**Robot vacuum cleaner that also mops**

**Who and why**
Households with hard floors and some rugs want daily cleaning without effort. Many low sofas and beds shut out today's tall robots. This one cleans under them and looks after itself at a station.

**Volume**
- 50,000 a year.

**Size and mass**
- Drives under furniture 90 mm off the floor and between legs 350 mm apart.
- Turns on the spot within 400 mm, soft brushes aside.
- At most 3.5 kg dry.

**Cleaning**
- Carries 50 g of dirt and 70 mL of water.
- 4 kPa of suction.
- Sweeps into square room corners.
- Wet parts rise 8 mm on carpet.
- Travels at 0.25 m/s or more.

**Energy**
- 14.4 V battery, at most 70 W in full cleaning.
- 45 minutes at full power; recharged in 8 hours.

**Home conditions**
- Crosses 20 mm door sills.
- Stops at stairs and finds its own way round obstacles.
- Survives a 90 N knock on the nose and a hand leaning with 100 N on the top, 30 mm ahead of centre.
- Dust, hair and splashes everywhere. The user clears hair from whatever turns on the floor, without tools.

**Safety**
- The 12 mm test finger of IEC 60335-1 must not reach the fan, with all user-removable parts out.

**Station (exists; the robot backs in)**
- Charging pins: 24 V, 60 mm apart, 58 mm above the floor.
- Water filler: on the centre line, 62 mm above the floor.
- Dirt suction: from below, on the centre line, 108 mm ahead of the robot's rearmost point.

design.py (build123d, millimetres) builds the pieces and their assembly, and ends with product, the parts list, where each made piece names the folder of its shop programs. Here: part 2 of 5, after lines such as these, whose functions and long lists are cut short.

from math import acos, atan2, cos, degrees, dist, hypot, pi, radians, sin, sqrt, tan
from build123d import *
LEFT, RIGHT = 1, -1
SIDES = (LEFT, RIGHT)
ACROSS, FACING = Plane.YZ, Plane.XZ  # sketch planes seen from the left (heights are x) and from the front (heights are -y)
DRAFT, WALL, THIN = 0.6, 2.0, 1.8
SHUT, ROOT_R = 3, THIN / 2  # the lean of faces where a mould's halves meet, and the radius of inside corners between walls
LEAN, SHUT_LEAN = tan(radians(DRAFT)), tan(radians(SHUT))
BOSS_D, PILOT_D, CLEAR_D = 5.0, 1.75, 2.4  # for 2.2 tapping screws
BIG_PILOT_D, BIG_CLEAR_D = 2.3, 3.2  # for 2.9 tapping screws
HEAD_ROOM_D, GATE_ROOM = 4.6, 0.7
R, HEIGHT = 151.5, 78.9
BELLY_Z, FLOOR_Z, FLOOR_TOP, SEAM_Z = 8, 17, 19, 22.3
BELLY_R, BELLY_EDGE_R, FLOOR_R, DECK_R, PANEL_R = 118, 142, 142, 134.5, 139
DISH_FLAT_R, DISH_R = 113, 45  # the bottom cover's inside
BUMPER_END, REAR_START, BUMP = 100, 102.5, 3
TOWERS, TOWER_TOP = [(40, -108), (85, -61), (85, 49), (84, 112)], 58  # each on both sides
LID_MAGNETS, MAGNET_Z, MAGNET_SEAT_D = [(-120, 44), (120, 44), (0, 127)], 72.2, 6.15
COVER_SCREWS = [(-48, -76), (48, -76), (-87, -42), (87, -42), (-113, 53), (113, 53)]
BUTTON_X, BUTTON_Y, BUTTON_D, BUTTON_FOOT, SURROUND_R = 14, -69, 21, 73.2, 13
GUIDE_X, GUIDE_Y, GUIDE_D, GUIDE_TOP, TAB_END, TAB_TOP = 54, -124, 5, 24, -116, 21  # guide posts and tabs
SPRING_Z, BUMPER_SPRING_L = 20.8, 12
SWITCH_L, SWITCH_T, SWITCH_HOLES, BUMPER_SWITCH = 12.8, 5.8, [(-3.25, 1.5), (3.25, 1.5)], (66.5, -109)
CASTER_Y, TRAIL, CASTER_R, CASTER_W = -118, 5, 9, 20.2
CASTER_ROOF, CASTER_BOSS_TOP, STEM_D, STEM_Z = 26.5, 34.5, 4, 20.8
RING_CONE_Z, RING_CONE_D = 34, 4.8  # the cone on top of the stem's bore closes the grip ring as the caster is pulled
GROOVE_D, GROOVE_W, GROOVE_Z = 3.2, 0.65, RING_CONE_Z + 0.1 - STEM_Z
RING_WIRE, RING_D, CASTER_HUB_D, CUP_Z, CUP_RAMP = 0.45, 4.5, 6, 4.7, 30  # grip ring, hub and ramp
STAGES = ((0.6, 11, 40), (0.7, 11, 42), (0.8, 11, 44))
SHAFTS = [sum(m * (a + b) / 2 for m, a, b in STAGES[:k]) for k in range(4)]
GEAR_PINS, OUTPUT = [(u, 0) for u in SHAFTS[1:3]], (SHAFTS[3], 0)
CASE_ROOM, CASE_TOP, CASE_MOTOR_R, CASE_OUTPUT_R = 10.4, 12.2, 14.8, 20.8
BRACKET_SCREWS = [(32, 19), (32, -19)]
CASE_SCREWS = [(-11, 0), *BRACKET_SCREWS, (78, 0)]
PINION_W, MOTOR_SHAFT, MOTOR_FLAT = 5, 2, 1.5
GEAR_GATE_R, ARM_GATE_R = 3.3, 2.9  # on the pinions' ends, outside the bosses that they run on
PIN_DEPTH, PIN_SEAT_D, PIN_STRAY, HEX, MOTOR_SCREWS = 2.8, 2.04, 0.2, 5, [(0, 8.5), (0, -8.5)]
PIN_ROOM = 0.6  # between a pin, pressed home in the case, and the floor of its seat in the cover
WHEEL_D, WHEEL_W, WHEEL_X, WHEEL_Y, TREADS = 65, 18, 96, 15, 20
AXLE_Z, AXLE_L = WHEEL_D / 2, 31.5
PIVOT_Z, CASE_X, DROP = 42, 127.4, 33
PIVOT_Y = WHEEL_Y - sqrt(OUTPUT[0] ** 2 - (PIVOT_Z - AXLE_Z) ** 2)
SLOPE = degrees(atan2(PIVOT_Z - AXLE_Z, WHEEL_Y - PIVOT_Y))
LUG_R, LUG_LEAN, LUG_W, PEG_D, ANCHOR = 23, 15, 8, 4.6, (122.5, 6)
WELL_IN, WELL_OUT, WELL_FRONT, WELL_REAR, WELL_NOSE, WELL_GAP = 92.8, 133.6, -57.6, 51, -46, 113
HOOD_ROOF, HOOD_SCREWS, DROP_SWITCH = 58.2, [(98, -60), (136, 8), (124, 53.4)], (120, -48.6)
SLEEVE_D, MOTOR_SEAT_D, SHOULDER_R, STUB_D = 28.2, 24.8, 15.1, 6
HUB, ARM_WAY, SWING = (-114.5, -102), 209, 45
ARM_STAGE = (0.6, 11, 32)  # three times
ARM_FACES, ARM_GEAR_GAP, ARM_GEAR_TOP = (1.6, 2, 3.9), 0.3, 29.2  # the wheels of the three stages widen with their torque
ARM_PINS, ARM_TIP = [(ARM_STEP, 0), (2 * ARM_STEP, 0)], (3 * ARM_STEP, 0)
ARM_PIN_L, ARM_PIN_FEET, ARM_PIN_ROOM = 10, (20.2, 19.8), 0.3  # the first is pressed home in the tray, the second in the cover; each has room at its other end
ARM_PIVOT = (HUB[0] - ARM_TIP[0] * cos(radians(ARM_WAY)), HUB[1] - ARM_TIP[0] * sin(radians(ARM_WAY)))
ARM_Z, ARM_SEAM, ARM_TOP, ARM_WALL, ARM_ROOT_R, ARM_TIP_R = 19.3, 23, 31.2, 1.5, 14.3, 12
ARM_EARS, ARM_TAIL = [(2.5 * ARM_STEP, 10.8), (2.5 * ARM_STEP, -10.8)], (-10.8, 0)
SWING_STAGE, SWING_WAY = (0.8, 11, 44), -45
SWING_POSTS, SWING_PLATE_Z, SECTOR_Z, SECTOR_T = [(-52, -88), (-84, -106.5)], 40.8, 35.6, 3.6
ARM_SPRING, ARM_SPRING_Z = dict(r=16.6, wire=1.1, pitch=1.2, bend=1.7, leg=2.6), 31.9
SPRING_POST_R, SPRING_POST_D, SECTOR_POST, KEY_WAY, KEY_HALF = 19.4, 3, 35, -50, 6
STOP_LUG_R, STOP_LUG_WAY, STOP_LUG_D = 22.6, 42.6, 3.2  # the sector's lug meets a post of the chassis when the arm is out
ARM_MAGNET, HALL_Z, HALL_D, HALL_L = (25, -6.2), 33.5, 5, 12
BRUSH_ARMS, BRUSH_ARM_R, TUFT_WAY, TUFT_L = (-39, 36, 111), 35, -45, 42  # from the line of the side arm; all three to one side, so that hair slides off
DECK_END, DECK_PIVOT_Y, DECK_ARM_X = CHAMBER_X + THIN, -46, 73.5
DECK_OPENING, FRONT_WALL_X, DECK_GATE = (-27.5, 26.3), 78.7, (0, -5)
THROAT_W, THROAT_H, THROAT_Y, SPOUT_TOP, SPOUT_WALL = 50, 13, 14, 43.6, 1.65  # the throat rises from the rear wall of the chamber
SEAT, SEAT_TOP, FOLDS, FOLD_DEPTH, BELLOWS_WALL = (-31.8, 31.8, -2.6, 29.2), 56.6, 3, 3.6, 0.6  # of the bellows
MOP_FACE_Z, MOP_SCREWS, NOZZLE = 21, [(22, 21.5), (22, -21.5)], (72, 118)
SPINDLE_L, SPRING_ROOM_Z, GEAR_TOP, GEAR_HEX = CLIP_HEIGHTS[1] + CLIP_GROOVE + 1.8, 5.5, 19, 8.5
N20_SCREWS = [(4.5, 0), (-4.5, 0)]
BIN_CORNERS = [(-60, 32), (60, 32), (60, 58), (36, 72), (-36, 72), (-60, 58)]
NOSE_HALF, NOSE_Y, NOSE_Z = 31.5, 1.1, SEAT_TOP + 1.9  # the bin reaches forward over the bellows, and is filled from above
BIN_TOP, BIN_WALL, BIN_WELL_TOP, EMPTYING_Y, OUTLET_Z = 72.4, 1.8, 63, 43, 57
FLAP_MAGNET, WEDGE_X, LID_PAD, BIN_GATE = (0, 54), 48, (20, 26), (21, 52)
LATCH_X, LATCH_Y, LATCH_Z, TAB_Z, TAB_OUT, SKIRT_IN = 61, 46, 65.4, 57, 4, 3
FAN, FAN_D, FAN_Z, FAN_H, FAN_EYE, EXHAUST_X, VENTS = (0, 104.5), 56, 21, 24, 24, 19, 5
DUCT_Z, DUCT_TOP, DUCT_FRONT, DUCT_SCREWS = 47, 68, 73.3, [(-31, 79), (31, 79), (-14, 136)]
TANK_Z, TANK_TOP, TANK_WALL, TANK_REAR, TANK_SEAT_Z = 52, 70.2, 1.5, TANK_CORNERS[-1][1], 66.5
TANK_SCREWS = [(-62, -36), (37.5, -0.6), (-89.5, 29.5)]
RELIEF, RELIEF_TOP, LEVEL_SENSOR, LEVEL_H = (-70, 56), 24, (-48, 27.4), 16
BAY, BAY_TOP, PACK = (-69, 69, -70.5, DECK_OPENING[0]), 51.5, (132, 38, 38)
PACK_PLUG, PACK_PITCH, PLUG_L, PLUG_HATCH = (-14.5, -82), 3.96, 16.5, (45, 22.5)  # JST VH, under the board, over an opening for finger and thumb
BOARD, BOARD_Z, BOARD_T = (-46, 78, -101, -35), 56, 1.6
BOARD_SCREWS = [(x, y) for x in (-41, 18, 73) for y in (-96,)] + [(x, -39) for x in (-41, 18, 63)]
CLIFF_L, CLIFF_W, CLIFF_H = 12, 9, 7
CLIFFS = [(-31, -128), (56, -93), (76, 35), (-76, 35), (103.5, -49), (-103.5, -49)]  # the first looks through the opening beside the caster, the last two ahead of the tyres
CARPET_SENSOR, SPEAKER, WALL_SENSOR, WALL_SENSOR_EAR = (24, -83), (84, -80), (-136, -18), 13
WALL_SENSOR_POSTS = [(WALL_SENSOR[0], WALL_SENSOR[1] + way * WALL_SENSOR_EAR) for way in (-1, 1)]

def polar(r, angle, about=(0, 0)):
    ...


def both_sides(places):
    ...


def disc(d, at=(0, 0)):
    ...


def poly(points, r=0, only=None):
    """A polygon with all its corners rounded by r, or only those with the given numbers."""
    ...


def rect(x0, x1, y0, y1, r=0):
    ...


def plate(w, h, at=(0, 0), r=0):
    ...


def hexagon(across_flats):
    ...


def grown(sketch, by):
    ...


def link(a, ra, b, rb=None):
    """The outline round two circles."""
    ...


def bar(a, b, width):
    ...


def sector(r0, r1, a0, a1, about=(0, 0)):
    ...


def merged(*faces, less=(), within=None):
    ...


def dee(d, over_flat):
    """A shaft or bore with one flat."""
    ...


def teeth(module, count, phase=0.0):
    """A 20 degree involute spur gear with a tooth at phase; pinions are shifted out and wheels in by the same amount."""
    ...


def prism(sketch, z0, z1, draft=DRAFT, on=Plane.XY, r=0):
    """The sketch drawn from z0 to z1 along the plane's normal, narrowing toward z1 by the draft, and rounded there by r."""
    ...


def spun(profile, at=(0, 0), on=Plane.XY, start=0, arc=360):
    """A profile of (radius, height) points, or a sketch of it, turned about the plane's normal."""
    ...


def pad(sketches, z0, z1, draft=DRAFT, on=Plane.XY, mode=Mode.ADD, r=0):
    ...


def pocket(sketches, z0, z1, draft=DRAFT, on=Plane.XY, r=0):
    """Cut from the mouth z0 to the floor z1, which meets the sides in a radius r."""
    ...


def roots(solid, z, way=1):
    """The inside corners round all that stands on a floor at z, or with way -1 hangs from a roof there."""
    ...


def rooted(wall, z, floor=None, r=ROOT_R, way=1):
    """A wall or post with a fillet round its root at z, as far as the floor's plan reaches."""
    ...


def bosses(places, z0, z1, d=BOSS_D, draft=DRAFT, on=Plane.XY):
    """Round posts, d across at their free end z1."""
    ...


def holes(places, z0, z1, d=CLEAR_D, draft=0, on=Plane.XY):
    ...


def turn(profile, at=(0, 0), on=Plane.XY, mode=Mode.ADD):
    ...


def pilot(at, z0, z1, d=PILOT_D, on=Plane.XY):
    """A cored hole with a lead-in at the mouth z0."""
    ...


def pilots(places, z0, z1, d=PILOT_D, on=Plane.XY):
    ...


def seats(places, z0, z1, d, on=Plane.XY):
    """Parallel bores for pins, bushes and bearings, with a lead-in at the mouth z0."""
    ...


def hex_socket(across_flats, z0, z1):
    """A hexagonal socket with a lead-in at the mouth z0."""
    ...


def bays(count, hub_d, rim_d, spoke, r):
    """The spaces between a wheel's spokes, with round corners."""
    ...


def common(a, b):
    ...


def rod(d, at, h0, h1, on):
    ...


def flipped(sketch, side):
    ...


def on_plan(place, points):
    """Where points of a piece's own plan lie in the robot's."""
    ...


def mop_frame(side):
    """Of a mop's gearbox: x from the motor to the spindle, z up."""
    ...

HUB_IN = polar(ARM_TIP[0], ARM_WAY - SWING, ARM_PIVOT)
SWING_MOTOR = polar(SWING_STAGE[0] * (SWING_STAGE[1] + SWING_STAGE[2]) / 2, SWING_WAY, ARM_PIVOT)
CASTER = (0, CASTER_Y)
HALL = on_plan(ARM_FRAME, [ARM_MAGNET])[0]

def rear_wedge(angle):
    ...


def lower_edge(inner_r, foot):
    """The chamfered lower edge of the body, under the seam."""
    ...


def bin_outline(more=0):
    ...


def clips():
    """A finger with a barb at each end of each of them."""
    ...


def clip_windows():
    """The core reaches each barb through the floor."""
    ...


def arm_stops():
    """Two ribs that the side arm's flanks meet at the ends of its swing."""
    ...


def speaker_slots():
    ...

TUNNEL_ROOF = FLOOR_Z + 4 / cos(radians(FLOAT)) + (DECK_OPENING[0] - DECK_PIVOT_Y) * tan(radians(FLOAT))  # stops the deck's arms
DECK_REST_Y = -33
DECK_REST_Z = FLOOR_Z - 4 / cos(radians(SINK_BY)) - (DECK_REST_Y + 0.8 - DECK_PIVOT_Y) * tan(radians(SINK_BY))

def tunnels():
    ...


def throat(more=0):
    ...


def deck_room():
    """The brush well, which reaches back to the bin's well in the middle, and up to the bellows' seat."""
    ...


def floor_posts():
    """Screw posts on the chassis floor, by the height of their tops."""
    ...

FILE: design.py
def make_chassis():
    """Carries every module."""
    towers, (front, rear) = both_sides(TOWERS), DECK_OPENING
    mirrored = lambda *sketches: [flipped(s, side) for s in sketches for side in SIDES]
    mops = lambda points: [p for side in SIDES for p in on_plan(mop_frame(side), points)]
    openings = [rect(-WELL_IN, WELL_IN, *DECK_OPENING, 1), *mirrored(rect(WELL_IN + 1, WELL_OUT - 1, PIVOT_Y - 2, WELL_REAR - 1)),
                plate(33, 26.5, (0, EMPTYING_Y + 2.8), 2), link(HUB, 16, HUB_IN),
                *mirrored(plate(8, BUMPER_SPRING_L + 1, (GUIDE_X, TAB_END + BUMPER_SPRING_L / 2 - 0.5)))]
    floor = merged(disc(2 * FLOOR_R - 0.2, (0, 2)), less=openings)
    on_floor = lambda walls: add([rooted(wall, FLOOR_TOP, floor) for wall in walls])
    with BuildPart() as part:
        turn(lower_edge(FLOOR_R - 4, FLOOR_Z))
        pad(rear_wedge(REAR_START), FLOOR_Z, SEAM_Z + 1, 0, mode=Mode.INTERSECT)
        pad(disc(2 * FLOOR_R, (0, 2)), FLOOR_Z, FLOOR_TOP)
        pocket(openings, FLOOR_Z, FLOOR_TOP, 0)
        # wheel wells with the lower halves of the pivot bearings
        well = merged(rect(WELL_IN, WELL_OUT, WELL_FRONT, WELL_REAR),
                      less=[rect(WELL_IN + WALL, WELL_OUT - WALL, WELL_FRONT + WALL, WELL_REAR - WALL, WALL / 2), rect(WELL_GAP, R, -R, WELL_NOSE)])
        on_floor([prism(s, FLOOR_Z, PIVOT_Z) for s in mirrored(well)])
        add([s for side in SIDES for s in pivot_seats(side)], mode=Mode.SUBTRACT)
        # battery bay, brush well and the tunnels for the deck's arms, all open downward
        block = merged(rect(*BAY, 5), rect(*BAY[:2], front - 8, 0), rect(-WELL_IN + 3, WELL_IN - 3, front + 4, rear), rect(-WELL_IN + 1.5, WELL_IN - 1.5, rear - 1, rear + 2.2),
                       rect(-59.5, 59.5, 0, SEAT[3] + 1.9))
        on_floor([prism(block, FLOOR_Z, BAY_TOP)])
        add(common(prism(rect(-R, R, front - 2.2, front + 6), FLOOR_Z, BAY_TOP), prism(rect(-FRONT_WALL_X, FRONT_WALL_X, -R, 0), FLOOR_Z, BAY_TOP, SHUT)))
        add(rooted(prism(rect(SEAT[0] - THIN, SEAT[1] + THIN, SEAT[2] - THIN, SEAT[3] + 1.2, 2), BAY_TOP - 1, SEAT_TOP), BAY_TOP, rect(-R, R, -R, SEAT[3])))
        pad(mirrored(rect(WELL_IN - 5, WELL_IN + 1, rear - 1, rear + 2.2)), FLOOR_Z, PIVOT_Z)
        pad(mirrored(rect(BAY[1] - 2, DECK_ARM_X + 3.8, DECK_PIVOT_Y - 6.8, DECK_OPENING[0])), FLOOR_Z, TUNNEL_ROOF + THIN)
        pad(mirrored(plate(6, 8, (DECK_ARM_X + 6, DECK_PIVOT_Y))), FLOOR_Z, FLOOR_Z + 4)
        pocket(rect(BAY[0] + WALL, BAY[1] - WALL, BAY[2] + WALL, BAY[3] - WALL, 3), FLOOR_Z, BAY_TOP - THIN, r=ROOT_R)
        add(tunnels() + [rod(4.2, (DECK_PIVOT_Y, FLOOR_Z), side * DECK_ARM_X, side * (DECK_ARM_X + 7), ACROSS) for side in SIDES], mode=Mode.SUBTRACT)
        pocket(plate(*PLUG_HATCH, (PACK_PLUG[0], PACK_PLUG[1] - 0.8), 3), FLOOR_Z, FLOOR_TOP, 0)
        # bin well
        add(rooted(prism(bin_outline(2.8), FLOOR_TOP, BIN_WELL_TOP), FLOOR_TOP))
        pocket(bin_outline(0.8), BIN_WELL_TOP, FLOOR_TOP, r=0.8)
        holes([BIN_GATE], FLOOR_TOP, FLOOR_TOP - GATE_ROOM, 7, 30)  # room for the stub of the bin's gate
        pocket(plate(57, 12, (0, DUCT_FRONT + 1)), BIN_WELL_TOP, FAN_Z + FAN_H)
        pocket(plate(2 * NOSE_HALF + 5, 12, (0, SEAT[3] + 2)), BIN_WELL_TOP, SEAT_TOP)
        pocket(mirrored(plate(8, 14, (LATCH_X + 2, LATCH_Y))), BIN_WELL_TOP, TAB_Z - 1.5)
        add(deck_room(), mode=Mode.SUBTRACT)
        pocket(rect(42, WELL_IN - 0.5, front + 0.5, rear - 0.5), BAY_TOP, BAY_TOP - 3, 0)
        pocket(throat(SPOUT_WALL + FOLD_DEPTH + 0.9), SEAT_TOP, SEAT_TOP - THIN, 0)
        # under the tank: a drip wall on the board's side, and drains into the brush well
        add(rooted(prism(rect(BAY[0] + 1.5, 42, BOARD[3] + 1.2, BOARD[3] + 2.6), BAY_TOP, BOARD_Z + 3), BAY_TOP))
        holes([(x, -20) for x in (-70, -30, 25)], BAY_TOP, BAY_TOP - THIN, 3, DRAFT)
        face = BIN_CORNERS[0][1]
        wedge = poly([(face - 1.6, FLOOR_TOP), (face + 0.5, FLOOR_TOP), (face + 0.45, FLOOR_TOP + 2), (face - 1, FLOOR_TOP + 9), (face - 1.6, FLOOR_TOP + 9)])
        add([common(prism(wedge, x - 2, x + 2, 0, ACROSS), prism(plate(2.4, R, (x, 0)), FLOOR_TOP, 40)) for x in (-WEDGE_X, WEDGE_X)])  # they push the bin on to its seal at the end of its way
        # inner walls, behind the bumper and the rear wall
        upright = lambda r, foot: [(r + 1.3, foot), (r + 0.8, 64), (r - 0.8, 64), (r - 1.3, foot)]
        on_edge = poly([*upright(147.4, 19.9), (144.6, 19.2), (144.6, 18.6)], ROOT_R, only=[3])
        leaning = lambda a0, a1: prism(poly([(0, 0), polar(2 * R, a0), polar(2 * R, a1)]), FLOOR_Z, HEIGHT)
        walls = [(on_edge, *ends) for ends in ((14, 48), (58, 68), (114, 122), (132, 166))] + [(upright(137.4, 18), -57, -27)]
        *rear_walls, front_wall = [common(spun(section, start=a0 - 2, arc=a1 - a0 + 4), leaning(a0, a1)) for section, a0, a1 in walls]
        add(rear_walls)
        on_floor([front_wall])
        # caster dome
        on_floor([spun([(22.3, FLOOR_Z), (22.1, CASTER_ROOF - 2), (18.4, CASTER_ROOF + THIN), (0, CASTER_ROOF + THIN), (0, FLOOR_Z)], CASTER)])
        add(rooted(prism(disc(8.4, CASTER), CASTER_ROOF + THIN, CASTER_BOSS_TOP, 1), CASTER_ROOF + THIN))
        turn(poly([(0, FLOOR_Z), (20.3, FLOOR_Z), (20.2, CASTER_ROOF - 2.8), (17.6, CASTER_ROOF), (0, CASTER_ROOF)], WALL, only=[2, 3]), CASTER, mode=Mode.SUBTRACT)
        seats([CASTER], CASTER_ROOF, CASTER_BOSS_TOP, STEM_D + 0.2)
        turn([(0, RING_CONE_Z), (STEM_D / 2 + 0.1, RING_CONE_Z), (RING_CONE_D / 2, CASTER_BOSS_TOP), (0, CASTER_BOSS_TOP)], CASTER, mode=Mode.SUBTRACT)
        # seats of the fan, speaker, floor sensors and switches
        add(prism(plate(24, 4, (0, FAN[1] - FAN_D / 2 - 0.6)), FLOOR_TOP, FAN_Z + 3).cut(rod(FAN_D + 1.5, FAN, FLOOR_Z, DUCT_Z, Plane.XY)))
        ring = lambda d, at, top: prism(disc(d + 3, at), FLOOR_TOP, top).cut(prism(disc(d + 2 * (top - FLOOR_TOP) * LEAN, at), top, FLOOR_TOP))
        on_floor([ring(FAN_D + 0.5, FAN, FAN_Z + 3.5)])
        add([ring(24.2, SPEAKER, 23), ring(12.2, CARPET_SENSOR, 24)])
        pocket([*[plate(9.8, 6, p, 1) for p in CLIFFS], disc(10, CARPET_SENSOR), disc(20, SPEAKER)], FLOOR_Z, FLOOR_TOP, 0)
        pad([plate(8, 1.4, (x, y + way * (CLIFF_W / 2 + 0.8))) for x, y in CLIFFS for way in (1, -1)], FLOOR_TOP, 23.5)
        pad([plate(8, 2, (x, WELL_FRONT + 2.4)) for x, _ in CLIFFS[4:]], FLOOR_TOP, 23.5)
        add(clips())
        add(clip_windows(), mode=Mode.SUBTRACT)
        bosses(both_sides([(at[0] + x, at[1] + way * y) for at, way in ((BUMPER_SWITCH, 1), (DROP_SWITCH, -1)) for x, y in SWITCH_HOLES]), FLOOR_TOP, 23, 1.8)
        pad([rect(EXHAUST_X - 11.2, EXHAUST_X - 9.1, FAN[1] + 27.4, FAN[1] + 29.8), rect(EXHAUST_X + 9.1, EXHAUST_X + 11.2, FAN[1] + 16, FAN[1] + 29.8)], FLOOR_TOP, FAN_Z + 13)
        # bumper guides and spring seats
        spring_end = TAB_END + BUMPER_SPRING_L
        bosses(both_sides([(GUIDE_X, GUIDE_Y)]), FLOOR_TOP, GUIDE_TOP, GUIDE_D - 0.1)
        pilots(both_sides([(GUIDE_X, GUIDE_Y)]), GUIDE_TOP, GUIDE_TOP - 6.3)
        pad(mirrored(plate(10, WALL, (GUIDE_X, spring_end + WALL / 2))), FLOOR_TOP, 25.5)
        pad(mirrored(plate(3.4, 4, (GUIDE_X, spring_end - 1))), FLOOR_TOP, SPRING_Z + 1.7)
        # side arm: pivot, stops, and a post that keeps the swing pinion on its shaft; the room under the mop drives
        pad(arm_stops(), FLOOR_TOP, 25)
        bosses([SWING_MOTOR], FLOOR_TOP, SECTOR_Z - 0.9, 5.4)
        holes([SWING_MOTOR], FLOOR_Z, SECTOR_Z - 2.5, 2.8, DRAFT)
        bosses([ARM_PIVOT], FLOOR_TOP, ARM_Z - 0.05, 12)
        seats([ARM_PIVOT], ARM_Z - 0.05, FLOOR_Z, STUB_D + 0.2)
        holes(mops(CASE_SCREWS + GEAR_PINS), FLOOR_Z, FLOOR_TOP, 5.4)
        seats(mops([OUTPUT]), FLOOR_TOP, FLOOR_Z, 13.9)
        holes(mops(MOP_SCREWS), FLOOR_Z, FLOOR_TOP)
        bosses(both_sides([NOZZLE]), FLOOR_TOP, 25, 3.4)
        holes(both_sides([NOZZLE]), FLOOR_Z, 25, 1.5, DRAFT)
        bosses([RELIEF], FLOOR_TOP, RELIEF_TOP, 8)
        seats([RELIEF], RELIEF_TOP, FLOOR_Z, 4.95)
        # towers for the top frame's screws, posts, and the ribs that tie them
        on_floor([prism(disc(10, p), FLOOR_TOP, TOWER_TOP) for p in towers])
        ties = [((98, -60), (98, WELL_FRONT + 1)), ((136, 8), (WELL_OUT - 1, 8)), ((124, 53.4), (124, WELL_REAR - 1))]
        pad([*mirrored(*[bar(a, b, 4) for a, b in ties]), *[bar(p, (1 - WELL_OUT, p[1]), 4) for p in WALL_SENSOR_POSTS]], FLOOR_TOP, PIVOT_Z)
        pad([bar((x, y), (x, BIN_CORNERS[3][1] + 1.6), 4.4) for x, y in DUCT_SCREWS[:2]], FLOOR_TOP, DUCT_Z - 0.5)
        ribs = [((85, -61), (BAY[1] - 1, -61)), ((85, 49), (61.8, 49)), ((85, 49), (WELL_IN + 1, 49)), ((40, -108), (21, -113)), ((40, -108), (40, BAY[2] + 1))]
        pad(mirrored(*[bar(a, b, 1.4) for a, b in ribs]), FLOOR_TOP, 24)
        posts = [(p, top) for top, places in floor_posts().items() for p in places]
        add([prism(disc(BOSS_D + 2 * (top - FLOOR_TOP) * LEAN, p), FLOOR_TOP, top) for p, top in posts])
        bosses(COVER_SCREWS, FLOOR_TOP, 25)
        bosses(BOARD_SCREWS[3:], BAY_TOP, BOARD_Z)
        bosses([(0, BUTTON_Y + 2)], BAY_TOP, BOARD_Z)
        bosses(TANK_SCREWS[:2], BAY_TOP, TANK_SEAT_Z)
        holes(towers, FLOOR_Z, TOWER_TOP - WALL, 6.9, DRAFT)
        holes(towers, TOWER_TOP - WALL, TOWER_TOP, BIG_CLEAR_D)
        add([pilot(p, top, top - 6.5) for p, top in posts], mode=Mode.SUBTRACT)
        add([prism(disc(3.2, p), FLOOR_Z, min(top - 8, FLOOR_Z + 24)) for p, top in posts], mode=Mode.SUBTRACT)
        pilots(COVER_SCREWS, FLOOR_Z, 23.5)
        pilots(BOARD_SCREWS[3:], BOARD_Z, BOARD_Z - 5.4)
        pilots(TANK_SCREWS[:2], TANK_SEAT_Z, TANK_SEAT_Z - 6.5)
        holes(TANK_SCREWS[:2], BAY_TOP - THIN, TANK_SEAT_Z - 8, 2.6, DRAFT)
    return part.part


def belly(inset=0):
    """The dished underside as a solid, or what lies that far inside it."""
    with BuildSketch(mode=Mode.PRIVATE) as section:
        with BuildLine():
            Polyline((BELLY_EDGE_R - 3.2 * inset, FLOOR_Z - 0.9), (BELLY_EDGE_R - 3.2 * inset, FLOOR_Z + inset), (0, FLOOR_Z + inset), (0, BELLY_Z + inset), (BELLY_R - inset / 4, BELLY_Z + inset))
            ThreePointArc((BELLY_R - inset / 4, BELLY_Z + inset), (130 - 1.6 * inset, 11.2 + 0.5 * inset), (BELLY_EDGE_R - 3.2 * inset, FLOOR_Z - 0.9))
        make_face()
    return spun(section.face(), start=90)


def belly_room(collars):
    """The dish's inside, less the collars that stand in it, with a fillet round the root of each."""
    floor, edge, top = BELLY_Z + WALL, DISH_FLAT_R + DISH_R, BELLY_Z + WALL + DISH_R
    with BuildSketch(mode=Mode.PRIVATE) as section:
        with BuildLine():
            Polyline((edge, top), (0, top), (0, floor), (DISH_FLAT_R, floor))
            RadiusArc((DISH_FLAT_R, floor), (edge, top), -DISH_R)
        make_face()
    dish = spun(section.face(), start=90)
    room = dish.cut(*collars).solids()[0]
    on = lambda edge, shapes: min(s.distance_to(edge @ 0.5) for s in shapes) < 0.01
    return room.fillet(ROOT_R, [e for e in room.edges() if on(e, dish.shells()) and on(e, collars)])


def cover_plan():
    """Back to the brush deck in the middle, and on round each wheel."""
    half = [(DECK_END + 10.6, DECK_OPENING[0]), (DECK_END + 10.6, 47.5), (101.5, 58.5), (R, 58.5), (R, -R)]
    return poly([*half, *[(-x, y) for x, y in half[::-1]]], 4)


def nose_pocket():
    return prism(plate(22, 2.6, (0, 15), 0.6), R + 20, 141.2, 0, FACING)


def make_bottom_cover():
    eyes = [plate(16, 14, (CLIFFS[0][0], CLIFFS[0][1] - 1.5), 4), *[plate(13, 9, p, 3) for p in (CLIFFS[1], *CLIFFS[4:])], disc(12, CARPET_SENSOR)]
    rim = [rect(-DECK_END - 10.6, DECK_END + 10.6, DECK_OPENING[0] - 1.6, DECK_OPENING[0])] + [flipped(rect(DECK_END + 10.6, WELL_IN + WALL, DECK_OPENING[0] - 1.6, 47), side) for side in SIDES]
    with BuildPart() as part:
        add(belly())
        # collars round the caster and the sensors' openings, ribs and screw bosses
        collars = [spun([(0, BELLY_Z), (25.5, BELLY_Z), (15.9, 35), (0, 35)], CASTER),
                   *[prism(s, BELLY_Z, 35) for s in (*[grown(e, 1.6) for e in eyes], *[disc(8, p) for p in COVER_SCREWS])]]
        add(belly_room(collars), mode=Mode.SUBTRACT)
        add([common(prism(s, BELLY_Z, FLOOR_Z - 5.2), belly(0.5)) for s in rim])
        pad(plate(30, 5.5, (0, -140.4), 1.5), FLOOR_Z, 12.6)  # skid in front of the caster
        turn([(0, BELLY_Z), (23.6, BELLY_Z), (20.3, 12.4), (20.3, FLOOR_Z), (0, FLOOR_Z)], CASTER, mode=Mode.SUBTRACT)
        add(nose_pocket(), mode=Mode.SUBTRACT)
        pad(cover_plan(), BELLY_Z - 1, FLOOR_Z + 1, 0, mode=Mode.INTERSECT)
        pad([plate(4, 8, (side * (DECK_ARM_X + 4.3), DECK_PIVOT_Y)) for side in SIDES], BELLY_Z + 1, FLOOR_Z)
        add([rod(4.2, (DECK_PIVOT_Y, FLOOR_Z), side * DECK_ARM_X, side * (DECK_ARM_X + 7), ACROSS) for side in SIDES], mode=Mode.SUBTRACT)
        pad([plate(6, 1.6, (side * DECK_ARM_X, DECK_REST_Y)) for side in SIDES], BELLY_Z + 1, DECK_REST_Z)  # the deck's arms rest here when the floor falls away
        add([rooted(prism(plate(PACK[0] - 12, 1.4, (0, y)), BELLY_Z + 1, 14), BELLY_Z + WALL, rect(-R, R, -R, DECK_OPENING[0] - 1), 0.7) for y in (BAY[2] + 1.5, BAY[3] - 1.5)])
        pocket([*eyes, link(HUB, 17, HUB_IN, 29), *[flipped(rect(WELL_IN + WALL, WELL_OUT - WALL, PIVOT_Y + 3, 46, 3), side) for side in SIDES],
                *speaker_slots()], BELLY_Z, FLOOR_Z)
        holes(COVER_SCREWS, BELLY_Z, FLOOR_Z - 1.6, HEAD_ROOM_D + 0.2, DRAFT)
        holes(COVER_SCREWS, FLOOR_Z - 1.6, FLOOR_Z)
    return part.part


# ------------------------------------------------------------------ caster
def caster_pocket(more=0):
    """Room for the barrel roller, open downward."""
    half, middle, end = CASTER_W / 2 + 0.6 + more, CASTER_R + 0.6 + more, 7.1 + more
    with BuildSketch(mode=Mode.PRIVATE) as plan:
        with BuildLine():
            ThreePointArc((-half, -TRAIL - end), (0, -TRAIL - middle), (half, -TRAIL - end))
            Line((half, -TRAIL - end), (half, -TRAIL + end))
            ThreePointArc((half, -TRAIL + end), (0, -TRAIL + middle), (-half, -TRAIL + end))
            Line((-half, -TRAIL + end), (-half, -TRAIL - end))
        make_face()
    return prism(plan.face(), 4, 2 * CASTER_R + 0.6 + more, r=0 if more else ROOT_R)


def caster_bores():
    return [rod(2.96, (-TRAIL, CASTER_R), side * (CASTER_W / 2 - 0.3), side * 60, ACROSS) for side in SIDES]


def cup_ramp(inset=0):
    """What the ramp takes off the cup's leading side, so that a sill lifts it on to the roller."""
    start = (CASTER_R - TRAIL + 0.6, CUP_Z + inset / cos(radians(CUP_RAMP)))
    return prism(poly([polar(-12, CUP_RAMP, start), polar(24, CUP_RAMP, start), (30, -5)]), -R, R, 0, ACROSS)


def make_caster_cup():
    top = 2 * CASTER_R + 2.4
    outside = spun([(0, CUP_Z), (16.2, CUP_Z), (18.4, 11.5), (18.5, top), (0, top)]).cut(cup_ramp())
    with BuildPart() as part:
        add(outside)
        add(spun([(0, CUP_Z + THIN), (14.9, CUP_Z + THIN), (16.6, 11.8), (16.7, top), (0, top)]).cut(cup_ramp(THIN)), mode=Mode.SUBTRACT)
        add(common(caster_pocket(THIN), outside))
        add(common(prism(plate(19, 4, (0, -16)), 5, top), outside))
        pad([bar((side * 10, -TRAIL), (side * 15.8, -TRAIL), 6) for side in SIDES], 6.2, 12.6)
        add([caster_pocket(), *caster_bores()], mode=Mode.SUBTRACT)
        add(rooted(prism(disc(8.1), top, CASTER_ROOF - 1.1), top))
        seats([(0, 0)], CASTER_ROOF - 1.1, STEM_Z - 0.3, STEM_D - 0.08)
    return part.part


def make_caster_hub():
    """The roller's bearing on its pin."""
    half = CASTER_W / 2 + 0.4
    with BuildPart() as part:
        turn([(1.7, -half), (CASTER_HUB_D / 2 - 0.3, -half), (CASTER_HUB_D / 2, 0.3 - half), (CASTER_HUB_D / 2 + 0.1, 0), (CASTER_HUB_D / 2, half - 0.3),
              (CASTER_HUB_D / 2 - 0.3, half), (1.7, half), (1.58, 0)])
    return part.part


def make_caster_roller():
    half, bore = CASTER_W / 2, CASTER_HUB_D / 2 - 0.2
    with BuildPart() as part:
        with BuildSketch(Plane.XZ):
            with BuildLine():
                ThreePointArc((6.5, -half), (CASTER_R, 0), (6.5, half))
                Polyline((6.5, half), (bore + 0.1, half), (bore, 0), (bore + 0.1, -half), (6.5, -half))
            make_face()
        revolve(axis=Axis.Z)
        for way in (1, -1):
            turn([(4.2, way * half), (5.5, way * half), (5.4, way * 3), (4.3, way * 3)], mode=Mode.SUBTRACT)
    return part.part


def stem_profile(grooved=True):
    r, collar, top = STEM_D / 2, CASTER_ROOF - 1.1 - STEM_Z, GROOVE_Z + 2.2
    groove = [(r, GROOVE_Z), (GROOVE_D / 2, GROOVE_Z), (GROOVE_D / 2, GROOVE_Z + GROOVE_W), (r, GROOVE_Z + GROOVE_W)] if grooved else []
    return [(0, 0), (r - 0.3, 0), (r, 0.3), (r, collar), (3.5, collar), (3.5, collar + 1.1), (r, collar + 1.1), *groove, (r, top - 0.3), (r - 0.3, top), (0, top)]


def make_caster_stem():
    """Its collar bears on the dome, and a grip ring in its groove keeps it in until a hand pulls the caster out."""
    with BuildPart() as part:
        turn(stem_profile())
    return part.part


# ------------------------------------------------------------------ the gearbox of the wheels and mops
def gate_groove(at, r, z, depth):
    """Room for the stub of a gear's gate, which circles at r."""
    turn([(r - 0.55, z), (r + 1.2, z), (r + 0.9, z + depth), (r - 0.5, z + depth)], at, mode=Mode.SUBTRACT)


def case_outline(more=0):
    return link((0, 0), CASE_MOTOR_R + more, OUTPUT, CASE_OUTPUT_R + more)


def make_gear_case():
    """z = 0 is the face that its cover closes; the motor stands in the sleeve, which is the wheel's pivot too."""
    with BuildPart() as part:
        pad([case_outline(), *[disc(5.4, p) for p in CASE_SCREWS[1:]]], 0, CASE_TOP)
        pocket(case_outline(-THIN), 0, CASE_ROOM, r=ROOT_R)
        pad([link(CASE_SCREWS[0], 2.3, (CASE_SCREWS[0][0] - 1, 0)), *[disc(5, p) for p in BRACKET_SCREWS]], CASE_ROOM, 0)
        collar = CASE_X - WELL_IN - WALL - 0.2
        turn([(MOTOR_SEAT_D / 2, CASE_TOP), (14.65, CASE_TOP), (14.42, collar), (SLEEVE_D / 2, collar), (SLEEVE_D / 2 - 0.08, collar + 4.5), (SLEEVE_D / 2 - 0.4, collar + 5), (12.9, collar + 5), (12.66, collar + 4.5)])
        add(rooted(prism(disc(22.5, OUTPUT), CASE_TOP, CASE_ROOM + 6.5), CASE_TOP))
        round_motor_seat(part, CASE_TOP)
        bosses(GEAR_PINS, CASE_TOP, CASE_TOP + 2 + PIN_ROOM, 4.8)
        bosses(GEAR_PINS, CASE_ROOM, CASE_ROOM - 0.3, 5)
        gate_groove(GEAR_PINS[1], GEAR_GATE_R, CASE_ROOM, 0.3)
        seats([OUTPUT], CASE_ROOM, CASE_ROOM + 5, 18.96)  # 6800 bearing
        holes([OUTPUT], CASE_ROOM + 5, CASE_ROOM + 7, 16)
        seats(GEAR_PINS, CASE_ROOM - 0.3, CASE_ROOM + PIN_DEPTH + PIN_ROOM, 1.98)
        motor_holes(CASE_ROOM, CASE_TOP)
        pilots(CASE_SCREWS, 0, CASE_TOP / 2)
        pilots(BRACKET_SCREWS, CASE_TOP, CASE_TOP / 2)
    return part.part

def round_motor_seat(part, z):
    """The corner between a motor's sleeve and its seat, within the chamfer of the motor's can."""
    fillet([e for e in roots(part.solid(), z) if abs(e.length - pi * MOTOR_SEAT_D) < 1], 0.7)


def motor_holes(z0, z1, at=(0, 0), turned_by=0):
    """The face of a 370 motor: its pilot and two M3 screws."""
    holes([at], z0, z1, 6.5)
    holes(on_plan(Location((*at, 0), turned_by), MOTOR_SCREWS), z0, z1, 3.2)


def case_lid(extra=()):
    """What both kinds of cover have: the plate, the seats of the gear pins and the output gear's journal."""
    pad([case_outline(), *[disc(5.4, p) for p in CASE_SCREWS[1:]], *extra], 0, -THIN)
    bosses(GEAR_PINS, -THIN, -PIN_DEPTH - 1, 4.8)
    bosses(GEAR_PINS, 0, 0.3, 5)
    gate_groove(GEAR_PINS[0], GEAR_GATE_R, 0, -0.3)
    bosses([OUTPUT], -THIN, -PIN_DEPTH - 1, 13.6)
    pad([sector(CASE_OUTPUT_R - THIN - 1.2, CASE_OUTPUT_R - THIN - 0.15, a - 22, a + 22, OUTPUT) for a in (-55, 55)] + [sector(11.8, CASE_MOTOR_R - THIN - 0.15, a - 18, a + 18) for a in (-120, 120)], 0, 1.2, 0)
    seats(GEAR_PINS[1:], 0.3, -PIN_DEPTH, PIN_SEAT_D)
    slot = lambda more: link((SHAFTS[1] - PIN_STRAY, 0), PIN_SEAT_D / 2 + more, (SHAFTS[1] + PIN_STRAY, 0))  # the first pin's seat lets the pins' spacing stray
    pocket(slot(0), 0.3, -PIN_DEPTH, 0)
    pocket(slot(0.3), 0.3, 0, 45)
    holes(CASE_SCREWS, 0, -THIN)


def barbed_peg(at, away, foot, top):
    """A peg for a spring's hook, with a lip on the side that the hook lies on."""
    bosses([at], foot, top, PEG_D)
    pad(bar(at, polar(PEG_D / 2 + 1.2, away, at), 2.4), top - 1.3, top)
    add(lip_window(at, away, foot, top), mode=Mode.SUBTRACT)


def lip_window(at, away, foot, top):
    """The core's way to the underside of that lip."""
    return prism(bar(polar(PEG_D / 2 - 0.7, away, at), polar(PEG_D / 2 + 2.2, away, at), 3.7), foot - 4, top - 1.3, SHUT)


def lug_peg(side):
    return polar(LUG_R, -side * (90 + LUG_LEAN + SLOPE)), 180 - side * SLOPE, 0, 8


def anchor_peg(side):
    return (side * ANCHOR[0], ANCHOR[1]), 90, HOOD_ROOF + THIN, 68


def wheel_cover(side):
    peg = lug_peg(side)[0]
    with BuildPart(mode=Mode.PRIVATE) as part:
        case_lid([link((0, 0), LUG_W / 2, peg)])
        pad(link((0, 0), LUG_W / 2 - 0.6, peg), -THIN, -3)
        seats([OUTPUT], 0, -PIN_DEPTH, 10.1)
        barbed_peg(*lug_peg(side))
        bosses([(0, 0)], -THIN, CASE_X - WELL_OUT + WALL + 0.2, 9)
        bosses([(0, 0)], -THIN, CASE_X - WELL_OUT - 0.4, STUB_D)
        holes([(0, 0)], 0, -5, 3, DRAFT)
    return part.part


def make_left_wheel_cover():
    return wheel_cover(LEFT)


def make_right_wheel_cover():
    return wheel_cover(RIGHT)


def make_mop_base():
    with BuildPart() as part:
        case_lid([link((u, v), 3, (u, v / 2)) for u, v in MOP_SCREWS])
        seats([OUTPUT], 0, -PIN_DEPTH - 1, 10.1)
        bosses(MOP_SCREWS, 0, 5, 4.8)
        bosses(MOP_SCREWS, -THIN, FLOOR_TOP - MOP_FACE_Z, 5.6)
        pilots(MOP_SCREWS, FLOOR_TOP - MOP_FACE_Z, 3.6)
    return part.part


def ribbed_wheel(stage, z0, z1, hub_d):
    """A gear wheel with its web at z1, hollowed from z0 between six ribs."""
    module, _, count = stage
    inside, web = module * (count - 3) - 3, z1 - 1.6
    pad(teeth(module, count, 180 / count), z0, z1, 0)
    pocket(disc(inside), z0, z0 + 0.4)
    bosses([(0, 0)], z0 + 0.4, z0, hub_d)
    pocket(bays(6, hub_d, inside, 1, ROOT_R), z0, web, r=0.6)


def double_gear(wheel, pinion):
    with BuildPart(mode=Mode.PRIVATE) as part:
        ribbed_wheel(wheel, 0, 4.4, 5.4)
        pad(teeth(*pinion[:2]), 4.4, 9.6, 0)
        seats([(0, 0)], 0, 9.6, 2.1)
    return part.part


def make_first_gear():
    return double_gear(STAGES[0], STAGES[1])


def make_second_gear():
    return double_gear(STAGES[1], STAGES[2])


def output_gear():
    ribbed_wheel(STAGES[2], 5.6, 10, 11.6)
    turn([(0, -2.6), (4.6, -2.6), (4.98, -2.2), (4.98, 0.1), (5.7, 0.1), (5.8, 5.6), (5.8, CASE_ROOM), (5.01, CASE_ROOM), (5.01, 15.6), (4.6, 16), (0, 16)])


def make_wheel_gear():
    """The axle is pressed into it, and is shut in between the rim and the cover."""
    with BuildPart() as part:
        output_gear()
        holes([(0, 0)], -2.6, 8.5, 7.5, DRAFT)
        hex_socket(HEX - 0.05, 16, 8.5)
    return part.part


def make_mop_gear():
    """Its round bore only guides the spindle, and the mop's spring stands in its hub; the hexagon on top turns the driver."""
    with BuildPart() as part:
        output_gear()
        pad(hexagon(GEAR_HEX + 0.04), 15.6, GEAR_TOP)
        holes([(0, 0)], -2.6, SPRING_ROOM_Z, 7.5, DRAFT)
        pilots([(0, 0)], GEAR_TOP, SPRING_ROOM_Z, 6.1)
    return part.part


def pinion_bore():
    return dee(MOTOR_SHAFT + 0.06, MOTOR_FLAT + 0.06)


def make_motor_pinion():
    """The shaft's flat drives it, and retaining compound keeps it on."""
    with BuildPart() as part:
        pad(teeth(*STAGES[0][:2]), 0, PINION_W, 0)
        pocket(pinion_bore(), 0, PINION_W, 0)
    return part.part


def hex_bar(length):
    with BuildPart(mode=Mode.PRIVATE) as part:
        pad(hexagon(HEX), 0, length, 0)
    return part.part


# ------------------------------------------------------------------ wheels; z runs outward from the inner face
def make_axle():
    return hex_bar(AXLE_L)


def rim_tread():
    r = WHEEL_D / 2 - 5
    return [(0, 0), (r - 0.1, 0), (r, WHEEL_W / 2), (r - 0.1, WHEEL_W), (0, WHEEL_W)]


def make_rim():
    """Its open side hangs over the gearbox's bearing boss and keeps hair out."""
    inside = WHEEL_D - 14
    with BuildPart() as part:
        turn(rim_tread())
        pocket(disc(inside), WHEEL_W, 11)
        turn([(7, 0), (inside / 2, 0), (inside / 2 - 1, 1), (8, 1)], mode=Mode.SUBTRACT)
        bosses([(0, 0)], 11, 14, 9.6)
        pocket(bays(6, 9.6 + 2 * (14 - 11) * LEAN, inside - 2 * (WHEEL_W - 11) * LEAN, 1.15, 1.1), 11, 3, r=ROOT_R)
        holes([(0, 0)], 14, 9.5, 6.4, DRAFT)
        hex_socket(HEX - 0.05, 9.5, 2)
    return part.part


def make_tyre():
    r, middle, pitch = WHEEL_D / 2, WHEEL_W / 2, 360 / TREADS
    with BuildPart() as part:
        for edge, turned in ((0, 0), (WHEEL_W, pitch / 2)):
            grooves = [bar(polar(r - 1.5, turned + k * pitch), polar(r + 1, turned + k * pitch), 3) for k in range(TREADS)]
            add(prism(disc(WHEEL_D), middle, edge).cut(*[prism(g, edge, middle) for g in grooves]))
        turn(rim_tread(), mode=Mode.SUBTRACT)
    return part.part


def pivot_seats(side):
    return [rod(d, (PIVOT_Y, PIVOT_Z), side * x0, side * x1, ACROSS) for d, x0, x1 in ((SLEEVE_D + 0.3, WELL_IN - 1, WELL_IN + 3), (STUB_D + 0.3, WELL_OUT - 3, WELL_OUT + 1))]


def hood_body(side, inset):
    """A low roof over gearbox and motor, and an arch over the tyre; with an inset, the room under them."""
    plan = rect(WELL_IN + inset, WELL_OUT - inset, WELL_FRONT + inset, WELL_REAR - inset, 2.2 - inset / 2)
    low = prism(flipped(plan, side), PIVOT_Z, HOOD_ROOF + THIN - inset, r=inset / 2)
    width = prism(flipped(rect(WELL_IN + inset, WHEEL_X + WHEEL_W + 3.2 - inset, -R, R), side), PIVOT_Z, HEIGHT)
    arch = common(width, rod(2 * (WHEEL_D / 2 + 3.2 - inset), (WHEEL_Y, AXLE_Z), -R, R, ACROSS))
    if inset:
        return low.fuse(arch.fillet(ROOT_R, arch.edges().filter_by(GeomType.ELLIPSE))).solids()[0]
    body = low.fuse(arch).solids()[0]
    return body.fillet(ROOT_R, [e for e in roots(body, HOOD_ROOF + THIN) if abs((e @ 0.5).X) > WHEEL_X + WHEEL_W])


def hood_notch(side):
    """The open corner through which the arm reaches the drop switch."""
    top, foot = HOOD_ROOF + 2, PIVOT_Z - 1
    wider = (top - PIVOT_Z) * (SHUT_LEAN - LEAN)
    return prism(flipped(rect(WELL_GAP - wider, R, -R, WELL_NOSE + wider), side), top, foot, SHUT)


def wheel_hood(side):
    """Closes the well and the pivot bearings, and stops the arm at both ends of its travel."""
    swung = radians(DROP - LUG_LEAN)
    drop_stop = PIVOT_Y + (HOOD_ROOF + THIN - PIVOT_Z) * tan(swung) + LUG_W / 2 / cos(swung)
    mine = lambda places: [(side * x, y) for x, y in places]
    ears = [link(p, 2.8, (p[0] + dx, p[1] + dy)) for p, (dx, dy) in zip(HOOD_SCREWS, ((0, 1), (-1, 0), (0, -1)))]
    with BuildPart(mode=Mode.PRIVATE) as part:
        add(hood_body(side, 0))
        pad([flipped(e, side) for e in ears], PIVOT_Z, PIVOT_Z + THIN)
        add([hood_body(side, THIN), hood_notch(side), *pivot_seats(side)], mode=Mode.SUBTRACT)
        pocket(flipped(rect(WELL_GAP + 0.2, WELL_OUT - THIN - 0.3, WELL_NOSE - 1, drop_stop), side), HOOD_ROOF - 1, HOOD_ROOF + 2, 0)
        pad(flipped(rect(118, WELL_OUT - 1, WHEEL_Y - 0.7, WHEEL_Y + 0.7), side), HOOD_ROOF + 0.5, AXLE_Z + CASE_OUTPUT_R + 0.1)  # carries the robot's weight
        barbed_peg(*anchor_peg(side))
        holes(mine(HOOD_SCREWS), PIVOT_Z, PIVOT_Z + THIN)
    return part.part


def make_left_hood():
    return wheel_hood(LEFT)


def make_right_hood():
    return wheel_hood(RIGHT)


# ------------------------------------------------------------------ side arm; x runs from its pivot to the brush
ARM_WHEEL_TOPS = [ARM_GEAR_TOP - sum(ARM_FACES[:k]) - k * ARM_GEAR_GAP for k in range(3)]
ARM_GEAR_FEET = [top - face for top, face in zip(ARM_WHEEL_TOPS[1:], ARM_FACES[1:])]


def arm_outline(more=0):
    return link((0, 0), ARM_ROOT_R + more, ARM_TIP, ARM_TIP_R + more)


def make_arm_tray():
    floor = ARM_Z + ARM_WALL
    with BuildPart() as part:
        pad([arm_outline(), *[disc(4.4, p) for p in ARM_EARS]], ARM_SEAM, ARM_Z)
        turn([(0, ARM_Z), (9.4, ARM_Z), (8.5, ARM_Z - 0.9), (8.4, 15.6), (0, 15.6)], ARM_TIP)
        pocket(arm_outline(-ARM_WALL), ARM_SEAM, floor)
        bosses([(0, 0)], ARM_Z, FLOOR_Z + 0.2, STUB_D)
        holes([(0, 0)], floor, FLOOR_Z + 1.5, 3, DRAFT)
        bosses(ARM_EARS, floor, ARM_SEAM, 4.2)
        bosses([ARM_TAIL], floor, ARM_SEAM, 6.6)
        bosses(ARM_PINS[:1], floor, ARM_GEAR_FEET[0] - 0.1, 4.4)
        bosses(ARM_PINS[1:], floor, floor + 0.2, 4.4)
        gate_groove(ARM_PINS[1], ARM_GATE_R, floor, -0.4)
        bosses(ARM_PINS[1:], ARM_Z, ARM_PIN_FEET[1] - ARM_PIN_ROOM - 0.9, 4.4)
        seats(ARM_PINS[:1], ARM_GEAR_FEET[0] - 0.1, ARM_PIN_FEET[0], 1.98)
        seats(ARM_PINS[1:], floor + 0.2, ARM_PIN_FEET[1] - ARM_PIN_ROOM, 2.04)
        holes([ARM_TIP], floor, floor - 0.9, 9.7, 3)
        seats([ARM_TIP], floor - 0.9, floor - 4, 8.96)  # bush 6 x 9 x 4
        holes([ARM_TIP], floor - 4, 15, 6.6)
        holes([ARM_TAIL], ARM_Z, ARM_Z + 2, 4.4, DRAFT)
        holes([*ARM_EARS, ARM_TAIL], ARM_Z, ARM_SEAM, CLEAR_D + 0.05, DRAFT)
    return part.part


def sleeve_key():
    return poly([polar(r, KEY_WAY + way * KEY_HALF) for r, way in ((13.2, -1), (SLEEVE_D / 2 + 0.8, -1), (SLEEVE_D / 2 + 0.8, 1), (13.2, 1))])


def make_arm_cover():
    roof = ARM_TOP - ARM_WALL
    with BuildPart() as part:
        pad([arm_outline(), *[disc(4.4, p) for p in ARM_EARS]], ARM_SEAM, ARM_TOP - 1)
        pad(arm_outline(-0.1), ARM_TOP - 1, ARM_TOP, 45)
        # the motor's sleeve, which is the upper pivot
        top, shoulder = SWING_PLATE_Z + 9.6, SHOULDER_R - (SECTOR_Z - ARM_SEAM) * LEAN
        turn([(MOTOR_SEAT_D / 2, ARM_SEAM), (SHOULDER_R, ARM_SEAM), (shoulder, SECTOR_Z), (SLEEVE_D / 2, SECTOR_Z), (SLEEVE_D / 2 - 0.17, top - 0.5), (13.5, top), (12.63, top), (MOTOR_SEAT_D / 2, roof)])
        round_motor_seat(part, ARM_TOP)
        pad(sleeve_key(), SECTOR_Z, SECTOR_Z + SECTOR_T - 0.2)
        bosses([(SPRING_POST_R, 0)], ARM_TOP, ARM_SPRING_Z + 1.3, SPRING_POST_D)
        pocket(arm_outline(-ARM_WALL), ARM_SEAM, roof, r=ARM_WALL / 2)
        bosses([*ARM_EARS, ARM_TAIL], roof, ARM_SEAM, 4.2)
        pad(bar(ARM_TAIL, (0.8 - ARM_ROOT_R, 0), 3.6), roof, ARM_SEAM)
        bosses(ARM_PINS[:1], roof, 29.3, 4.6)
        bosses(ARM_PINS[1:], roof, ARM_WHEEL_TOPS[1] + 0.1, 4.6)
        bosses([ARM_TIP], roof, ARM_WHEEL_TOPS[1] + 0.3, 7.6)
        seats(ARM_PINS[:1], 29.3, ARM_PIN_FEET[0] + ARM_PIN_L + ARM_PIN_ROOM, 2.04)
        seats(ARM_PINS[1:], ARM_WHEEL_TOPS[1] + 0.1, ARM_PIN_FEET[1] + ARM_PIN_L, 1.98)
        seats([ARM_TIP], ARM_WHEEL_TOPS[1] + 0.3, roof, 4.7)
        holes([ARM_MAGNET], roof, roof + 0.4, MAGNET_SEAT_D)
        motor_holes(roof, ARM_TOP)
        pilots([*ARM_EARS, ARM_TAIL], ARM_SEAM, roof + 0.2)
    return part.part


def make_arm_band():
    """The soft bumper round the arm's tip."""
    with BuildPart() as part:
        pad(arm_outline(0.85), 21, 28.6, 0)
        pocket(arm_outline(0.03), 21, 28.6, 0)
        pad(rect(ARM_TIP[0] - 3.6, ARM_TIP[0] + 20, 21, 28.6, 2.4), -20, 20, 0, FACING, Mode.INTERSECT)
    return part.part


def arm_gear(stage):
    face, height = ARM_FACES[stage], ARM_WHEEL_TOPS[stage] - ARM_GEAR_FEET[stage]
    with BuildPart(mode=Mode.PRIVATE) as part:
        pad(teeth(ARM_STAGE[0], ARM_STAGE[2], 180 / ARM_STAGE[2]), 0, face, 0)
        pad(teeth(*ARM_STAGE[:2]), face, height, 0)
        seats([(0, 0)], 0, height, 2.1)
    return part.part


def make_arm_gear():
    return arm_gear(0)


def make_second_arm_gear():
    return arm_gear(1)


def make_brush_gear():
    """The last gear, with the post on which the side brush sits."""
    foot, top, shoulder = ARM_GEAR_FEET[1], ARM_WHEEL_TOPS[2], ARM_WHEEL_TOPS[1] + 0.2
    with BuildPart() as part:
        pad(teeth(ARM_STAGE[0], ARM_STAGE[2], 180 / ARM_STAGE[2]), foot, top, 0)
        turn([(0, 15.4), (2.96, 15.4), (2.96, 20.85), (4, 20.85), (4, foot), (2.75, top), (2.72, shoulder), (2.3, shoulder), (2.3, 29.2), (2, 29.5), (0, 29.5)])
        turn([(3.9, top), (7, top), (6.95, foot + 2), (3.95, foot + 2)], mode=Mode.SUBTRACT)
        pad(hexagon(HEX + 0.04), 15.4, 10)
        pilots([(0, 0)], 10, 16.5)
        holes([(0, 0)], 29.5, 18, 2.2, DRAFT)
    return part.part


def make_swing_sector():
    """It turns on the arm's sleeve. The end of its slot draws the arm in by the key, and the spring on its post swings it out, so that the arm gives way to a knock. Its lug ends the outward stroke."""
    module, _, count = SWING_STAGE
    mesh, pitch, post = SWING_WAY - ARM_WAY + 360, 360 / count, polar(SPRING_POST_R, SECTOR_POST)
    slot = (KEY_WAY - KEY_HALF - SWING - 3, KEY_WAY + KEY_HALF)
    with BuildPart() as part:
        pad([disc(SLEEVE_D + 4), sector(15, 16.9, slot[0] - 8, slot[1] + 8), link(polar(15, SECTOR_POST), 2.4, post, SPRING_POST_D / 2 + 0.2),
             link(polar(15, SECTOR_POST), 2.4, polar(STOP_LUG_R, STOP_LUG_WAY), STOP_LUG_D / 2),
             merged(teeth(module, count, mesh + 180 / count), within=sector(0, 30, mesh - 2 * pitch, mesh + 7 * pitch))], 0, SECTOR_T, 0)
        bosses([post], 0, -2.1, SPRING_POST_D)
        pocket([disc(SLEEVE_D + 0.25), sector(13, SLEEVE_D / 2 + 1, *slot)], 0, SECTOR_T, 0)
    return part.part


LEG_OFF = degrees((SPRING_POST_D + ARM_SPRING["wire"]) / 2 / SPRING_POST_R)
LEG_BEND = degrees(ARM_SPRING["bend"] / (ARM_SPRING["r"] + ARM_SPRING["bend"]))
ARM_SPRING_WRAP = round(720 + SECTOR_POST + 2 * (LEG_OFF - LEG_BEND), 1)


def arm_spring_path():
    """Two coils round the arm's sleeve, with a leg bent outward at each end."""
    r, pitch, bend, leg = (ARM_SPRING[k] for k in ("r", "pitch", "bend", "leg"))
    coils = Helix(pitch, pitch * ARM_SPRING_WRAP / 360, r, mode=Mode.PRIVATE).edge().rotate(Axis.Z, LEG_BEND - LEG_OFF)
    ends = []
    for at, onward in ((coils @ 0, -(coils % 0)), (coils @ 1, coils % 1)):
        outward = Vector(at.X, at.Y).normalized()
        knee = at + (onward + outward) * bend
        ends.append([Edge.make_tangent_arc(at, onward, knee), Edge.make_line(knee, knee + outward * leg)])
    return [*ends[0][::-1], coils, *ends[1]]


def make_arm_spring():
    path, r, wire = arm_spring_path(), ARM_SPRING["r"], ARM_SPRING["wire"]
    with BuildPart() as part:
        turn(rect(r - wire / 2 - 0.02, r + wire / 2 + 0.02, -wire / 2 - 0.05, (path[-1] @ 1).Z + wire / 2 + 0.05))
        for bend, leg in (path[1::-1], path[3:]):
            with BuildSketch(Plane(bend @ 0, z_dir=bend % 0)):
                Circle(wire / 2)
            sweep(path=Wire([bend, leg]))
    return part.part


def make_swing_pinion():
    with BuildPart() as part:
        pad(teeth(*SWING_STAGE[:2]), 0, 3.5, 0)
        pocket(dee(3.06, 2.56), 0, 3.5, 0)
    return part.part


def swing_motor_frame():
    return Location((*SWING_MOTOR, SWING_PLATE_Z + THIN), SWING_WAY + 90) * Rot(180, 0, 0)


def make_arm_bracket():
    """The arm's upper bearing, and the seats of the swing motor and the arm's sensor."""
    top = SWING_PLATE_Z + THIN
    with BuildPart() as part:
        pad([disc(32.2, ARM_PIVOT), link(ARM_PIVOT, 10, SWING_MOTOR, 8), *[link(SWING_MOTOR, 6, p, 3.4) for p in SWING_POSTS], link(ARM_PIVOT, 8, SWING_POSTS[1], 3.4),
             link(ARM_PIVOT, 8, HALL, 4.4)], SWING_PLATE_Z, top)
        bosses([ARM_PIVOT], top, top + 4.8, 31.8)
        bosses([ARM_PIVOT], SWING_PLATE_Z, SECTOR_Z + SECTOR_T + 0.15, 31.8)
        pilots([ARM_PIVOT], SECTOR_Z + SECTOR_T + 0.15, top + 4.8, SLEEVE_D + 0.2)
        bosses([HALL], top, top + 1.5, HALL_D + 3)
        seats([HALL], top + 1.5, SWING_PLATE_Z, HALL_D - 0.16)
        holes([SWING_MOTOR], SWING_PLATE_Z, top, 4.2)
        holes(on_plan(swing_motor_frame(), N20_SCREWS), SWING_PLATE_Z, top, 1.8)
        holes(SWING_POSTS, SWING_PLATE_Z, top)
    return part.part


def brush_slope(below, above):
    """The cone in which the brush's arms droop to the floor, from below its middle to above it."""
    line = [(8, 9.9), (22, 7.2), (42.5, 0)]
    with BuildSketch(mode=Mode.PRIVATE) as section:
        with BuildLine():
            low, high = ThreePointArc(*[(r, z - below) for r, z in line]), ThreePointArc(*[(r, z + above) for r, z in line])
            Line(low @ 0, high @ 0)
            Line(low @ 1, high @ 1)
        make_face()
    return spun(section.face(), start=100)


def tuft_frame(angle):
    return Rot(0, 0, angle) * Location((BRUSH_ARM_R, 0, 0), TUFT_WAY)


def make_side_brush():
    centre = [(polar(8.5, 48), 60), (polar(22.5, 22), 80), ((BRUSH_ARM_R, 0), TUFT_WAY + 90)]
    with BuildSketch() as plan:
        with BuildLine():
            edges = [ThreePointArc(*[polar(way * half, across, p) for (p, across), half in zip(centre, (4.4, 2.9, 2.6))]) for way in (1, -1)]
            Line(edges[0] @ 0, edges[1] @ 0)
            Line(edges[0] @ 1, edges[1] @ 1)
        make_face()
    arm = common(prism(plan.face(), 0, 14, 0), brush_slope(1.8, 1.8))
    arm = arm.fillet(0.9, [e for e in arm.edges() if e.length > 22]).cut(make_tuft().moved(tuft_frame(0)))
    with BuildPart() as part:
        turn([(0, 6.6), (6.5, 6.6), (10, 7.8), (11.3, 10), (11.5, 16.7), (0, 16.7)])
        add([arm.rotate(Axis.Z, a) for a in BRUSH_ARMS])
        add([spun([(10.4, 9.6), (12.5, 9.6), (12.4, 11.6), (11.9, 13.4), (10.4, 13.6)], start=a + 12, arc=52) for a in BRUSH_ARMS])  # the saddles in which the arms leave the hub
        turn([(0, 16.7), (9.7, 16.7), (9.5, 12.4), (8, 10.6), (4.6, 10.6), (4.5, 15.2), (0, 15.2)], mode=Mode.SUBTRACT)
        hex_socket(HEX + 0.05, 15.2, 10)
        holes([(0, 0)], 6.6, 8.6, HEAD_ROOM_D, DRAFT)
        holes([(0, 0)], 8.6, 10)
    return part.part
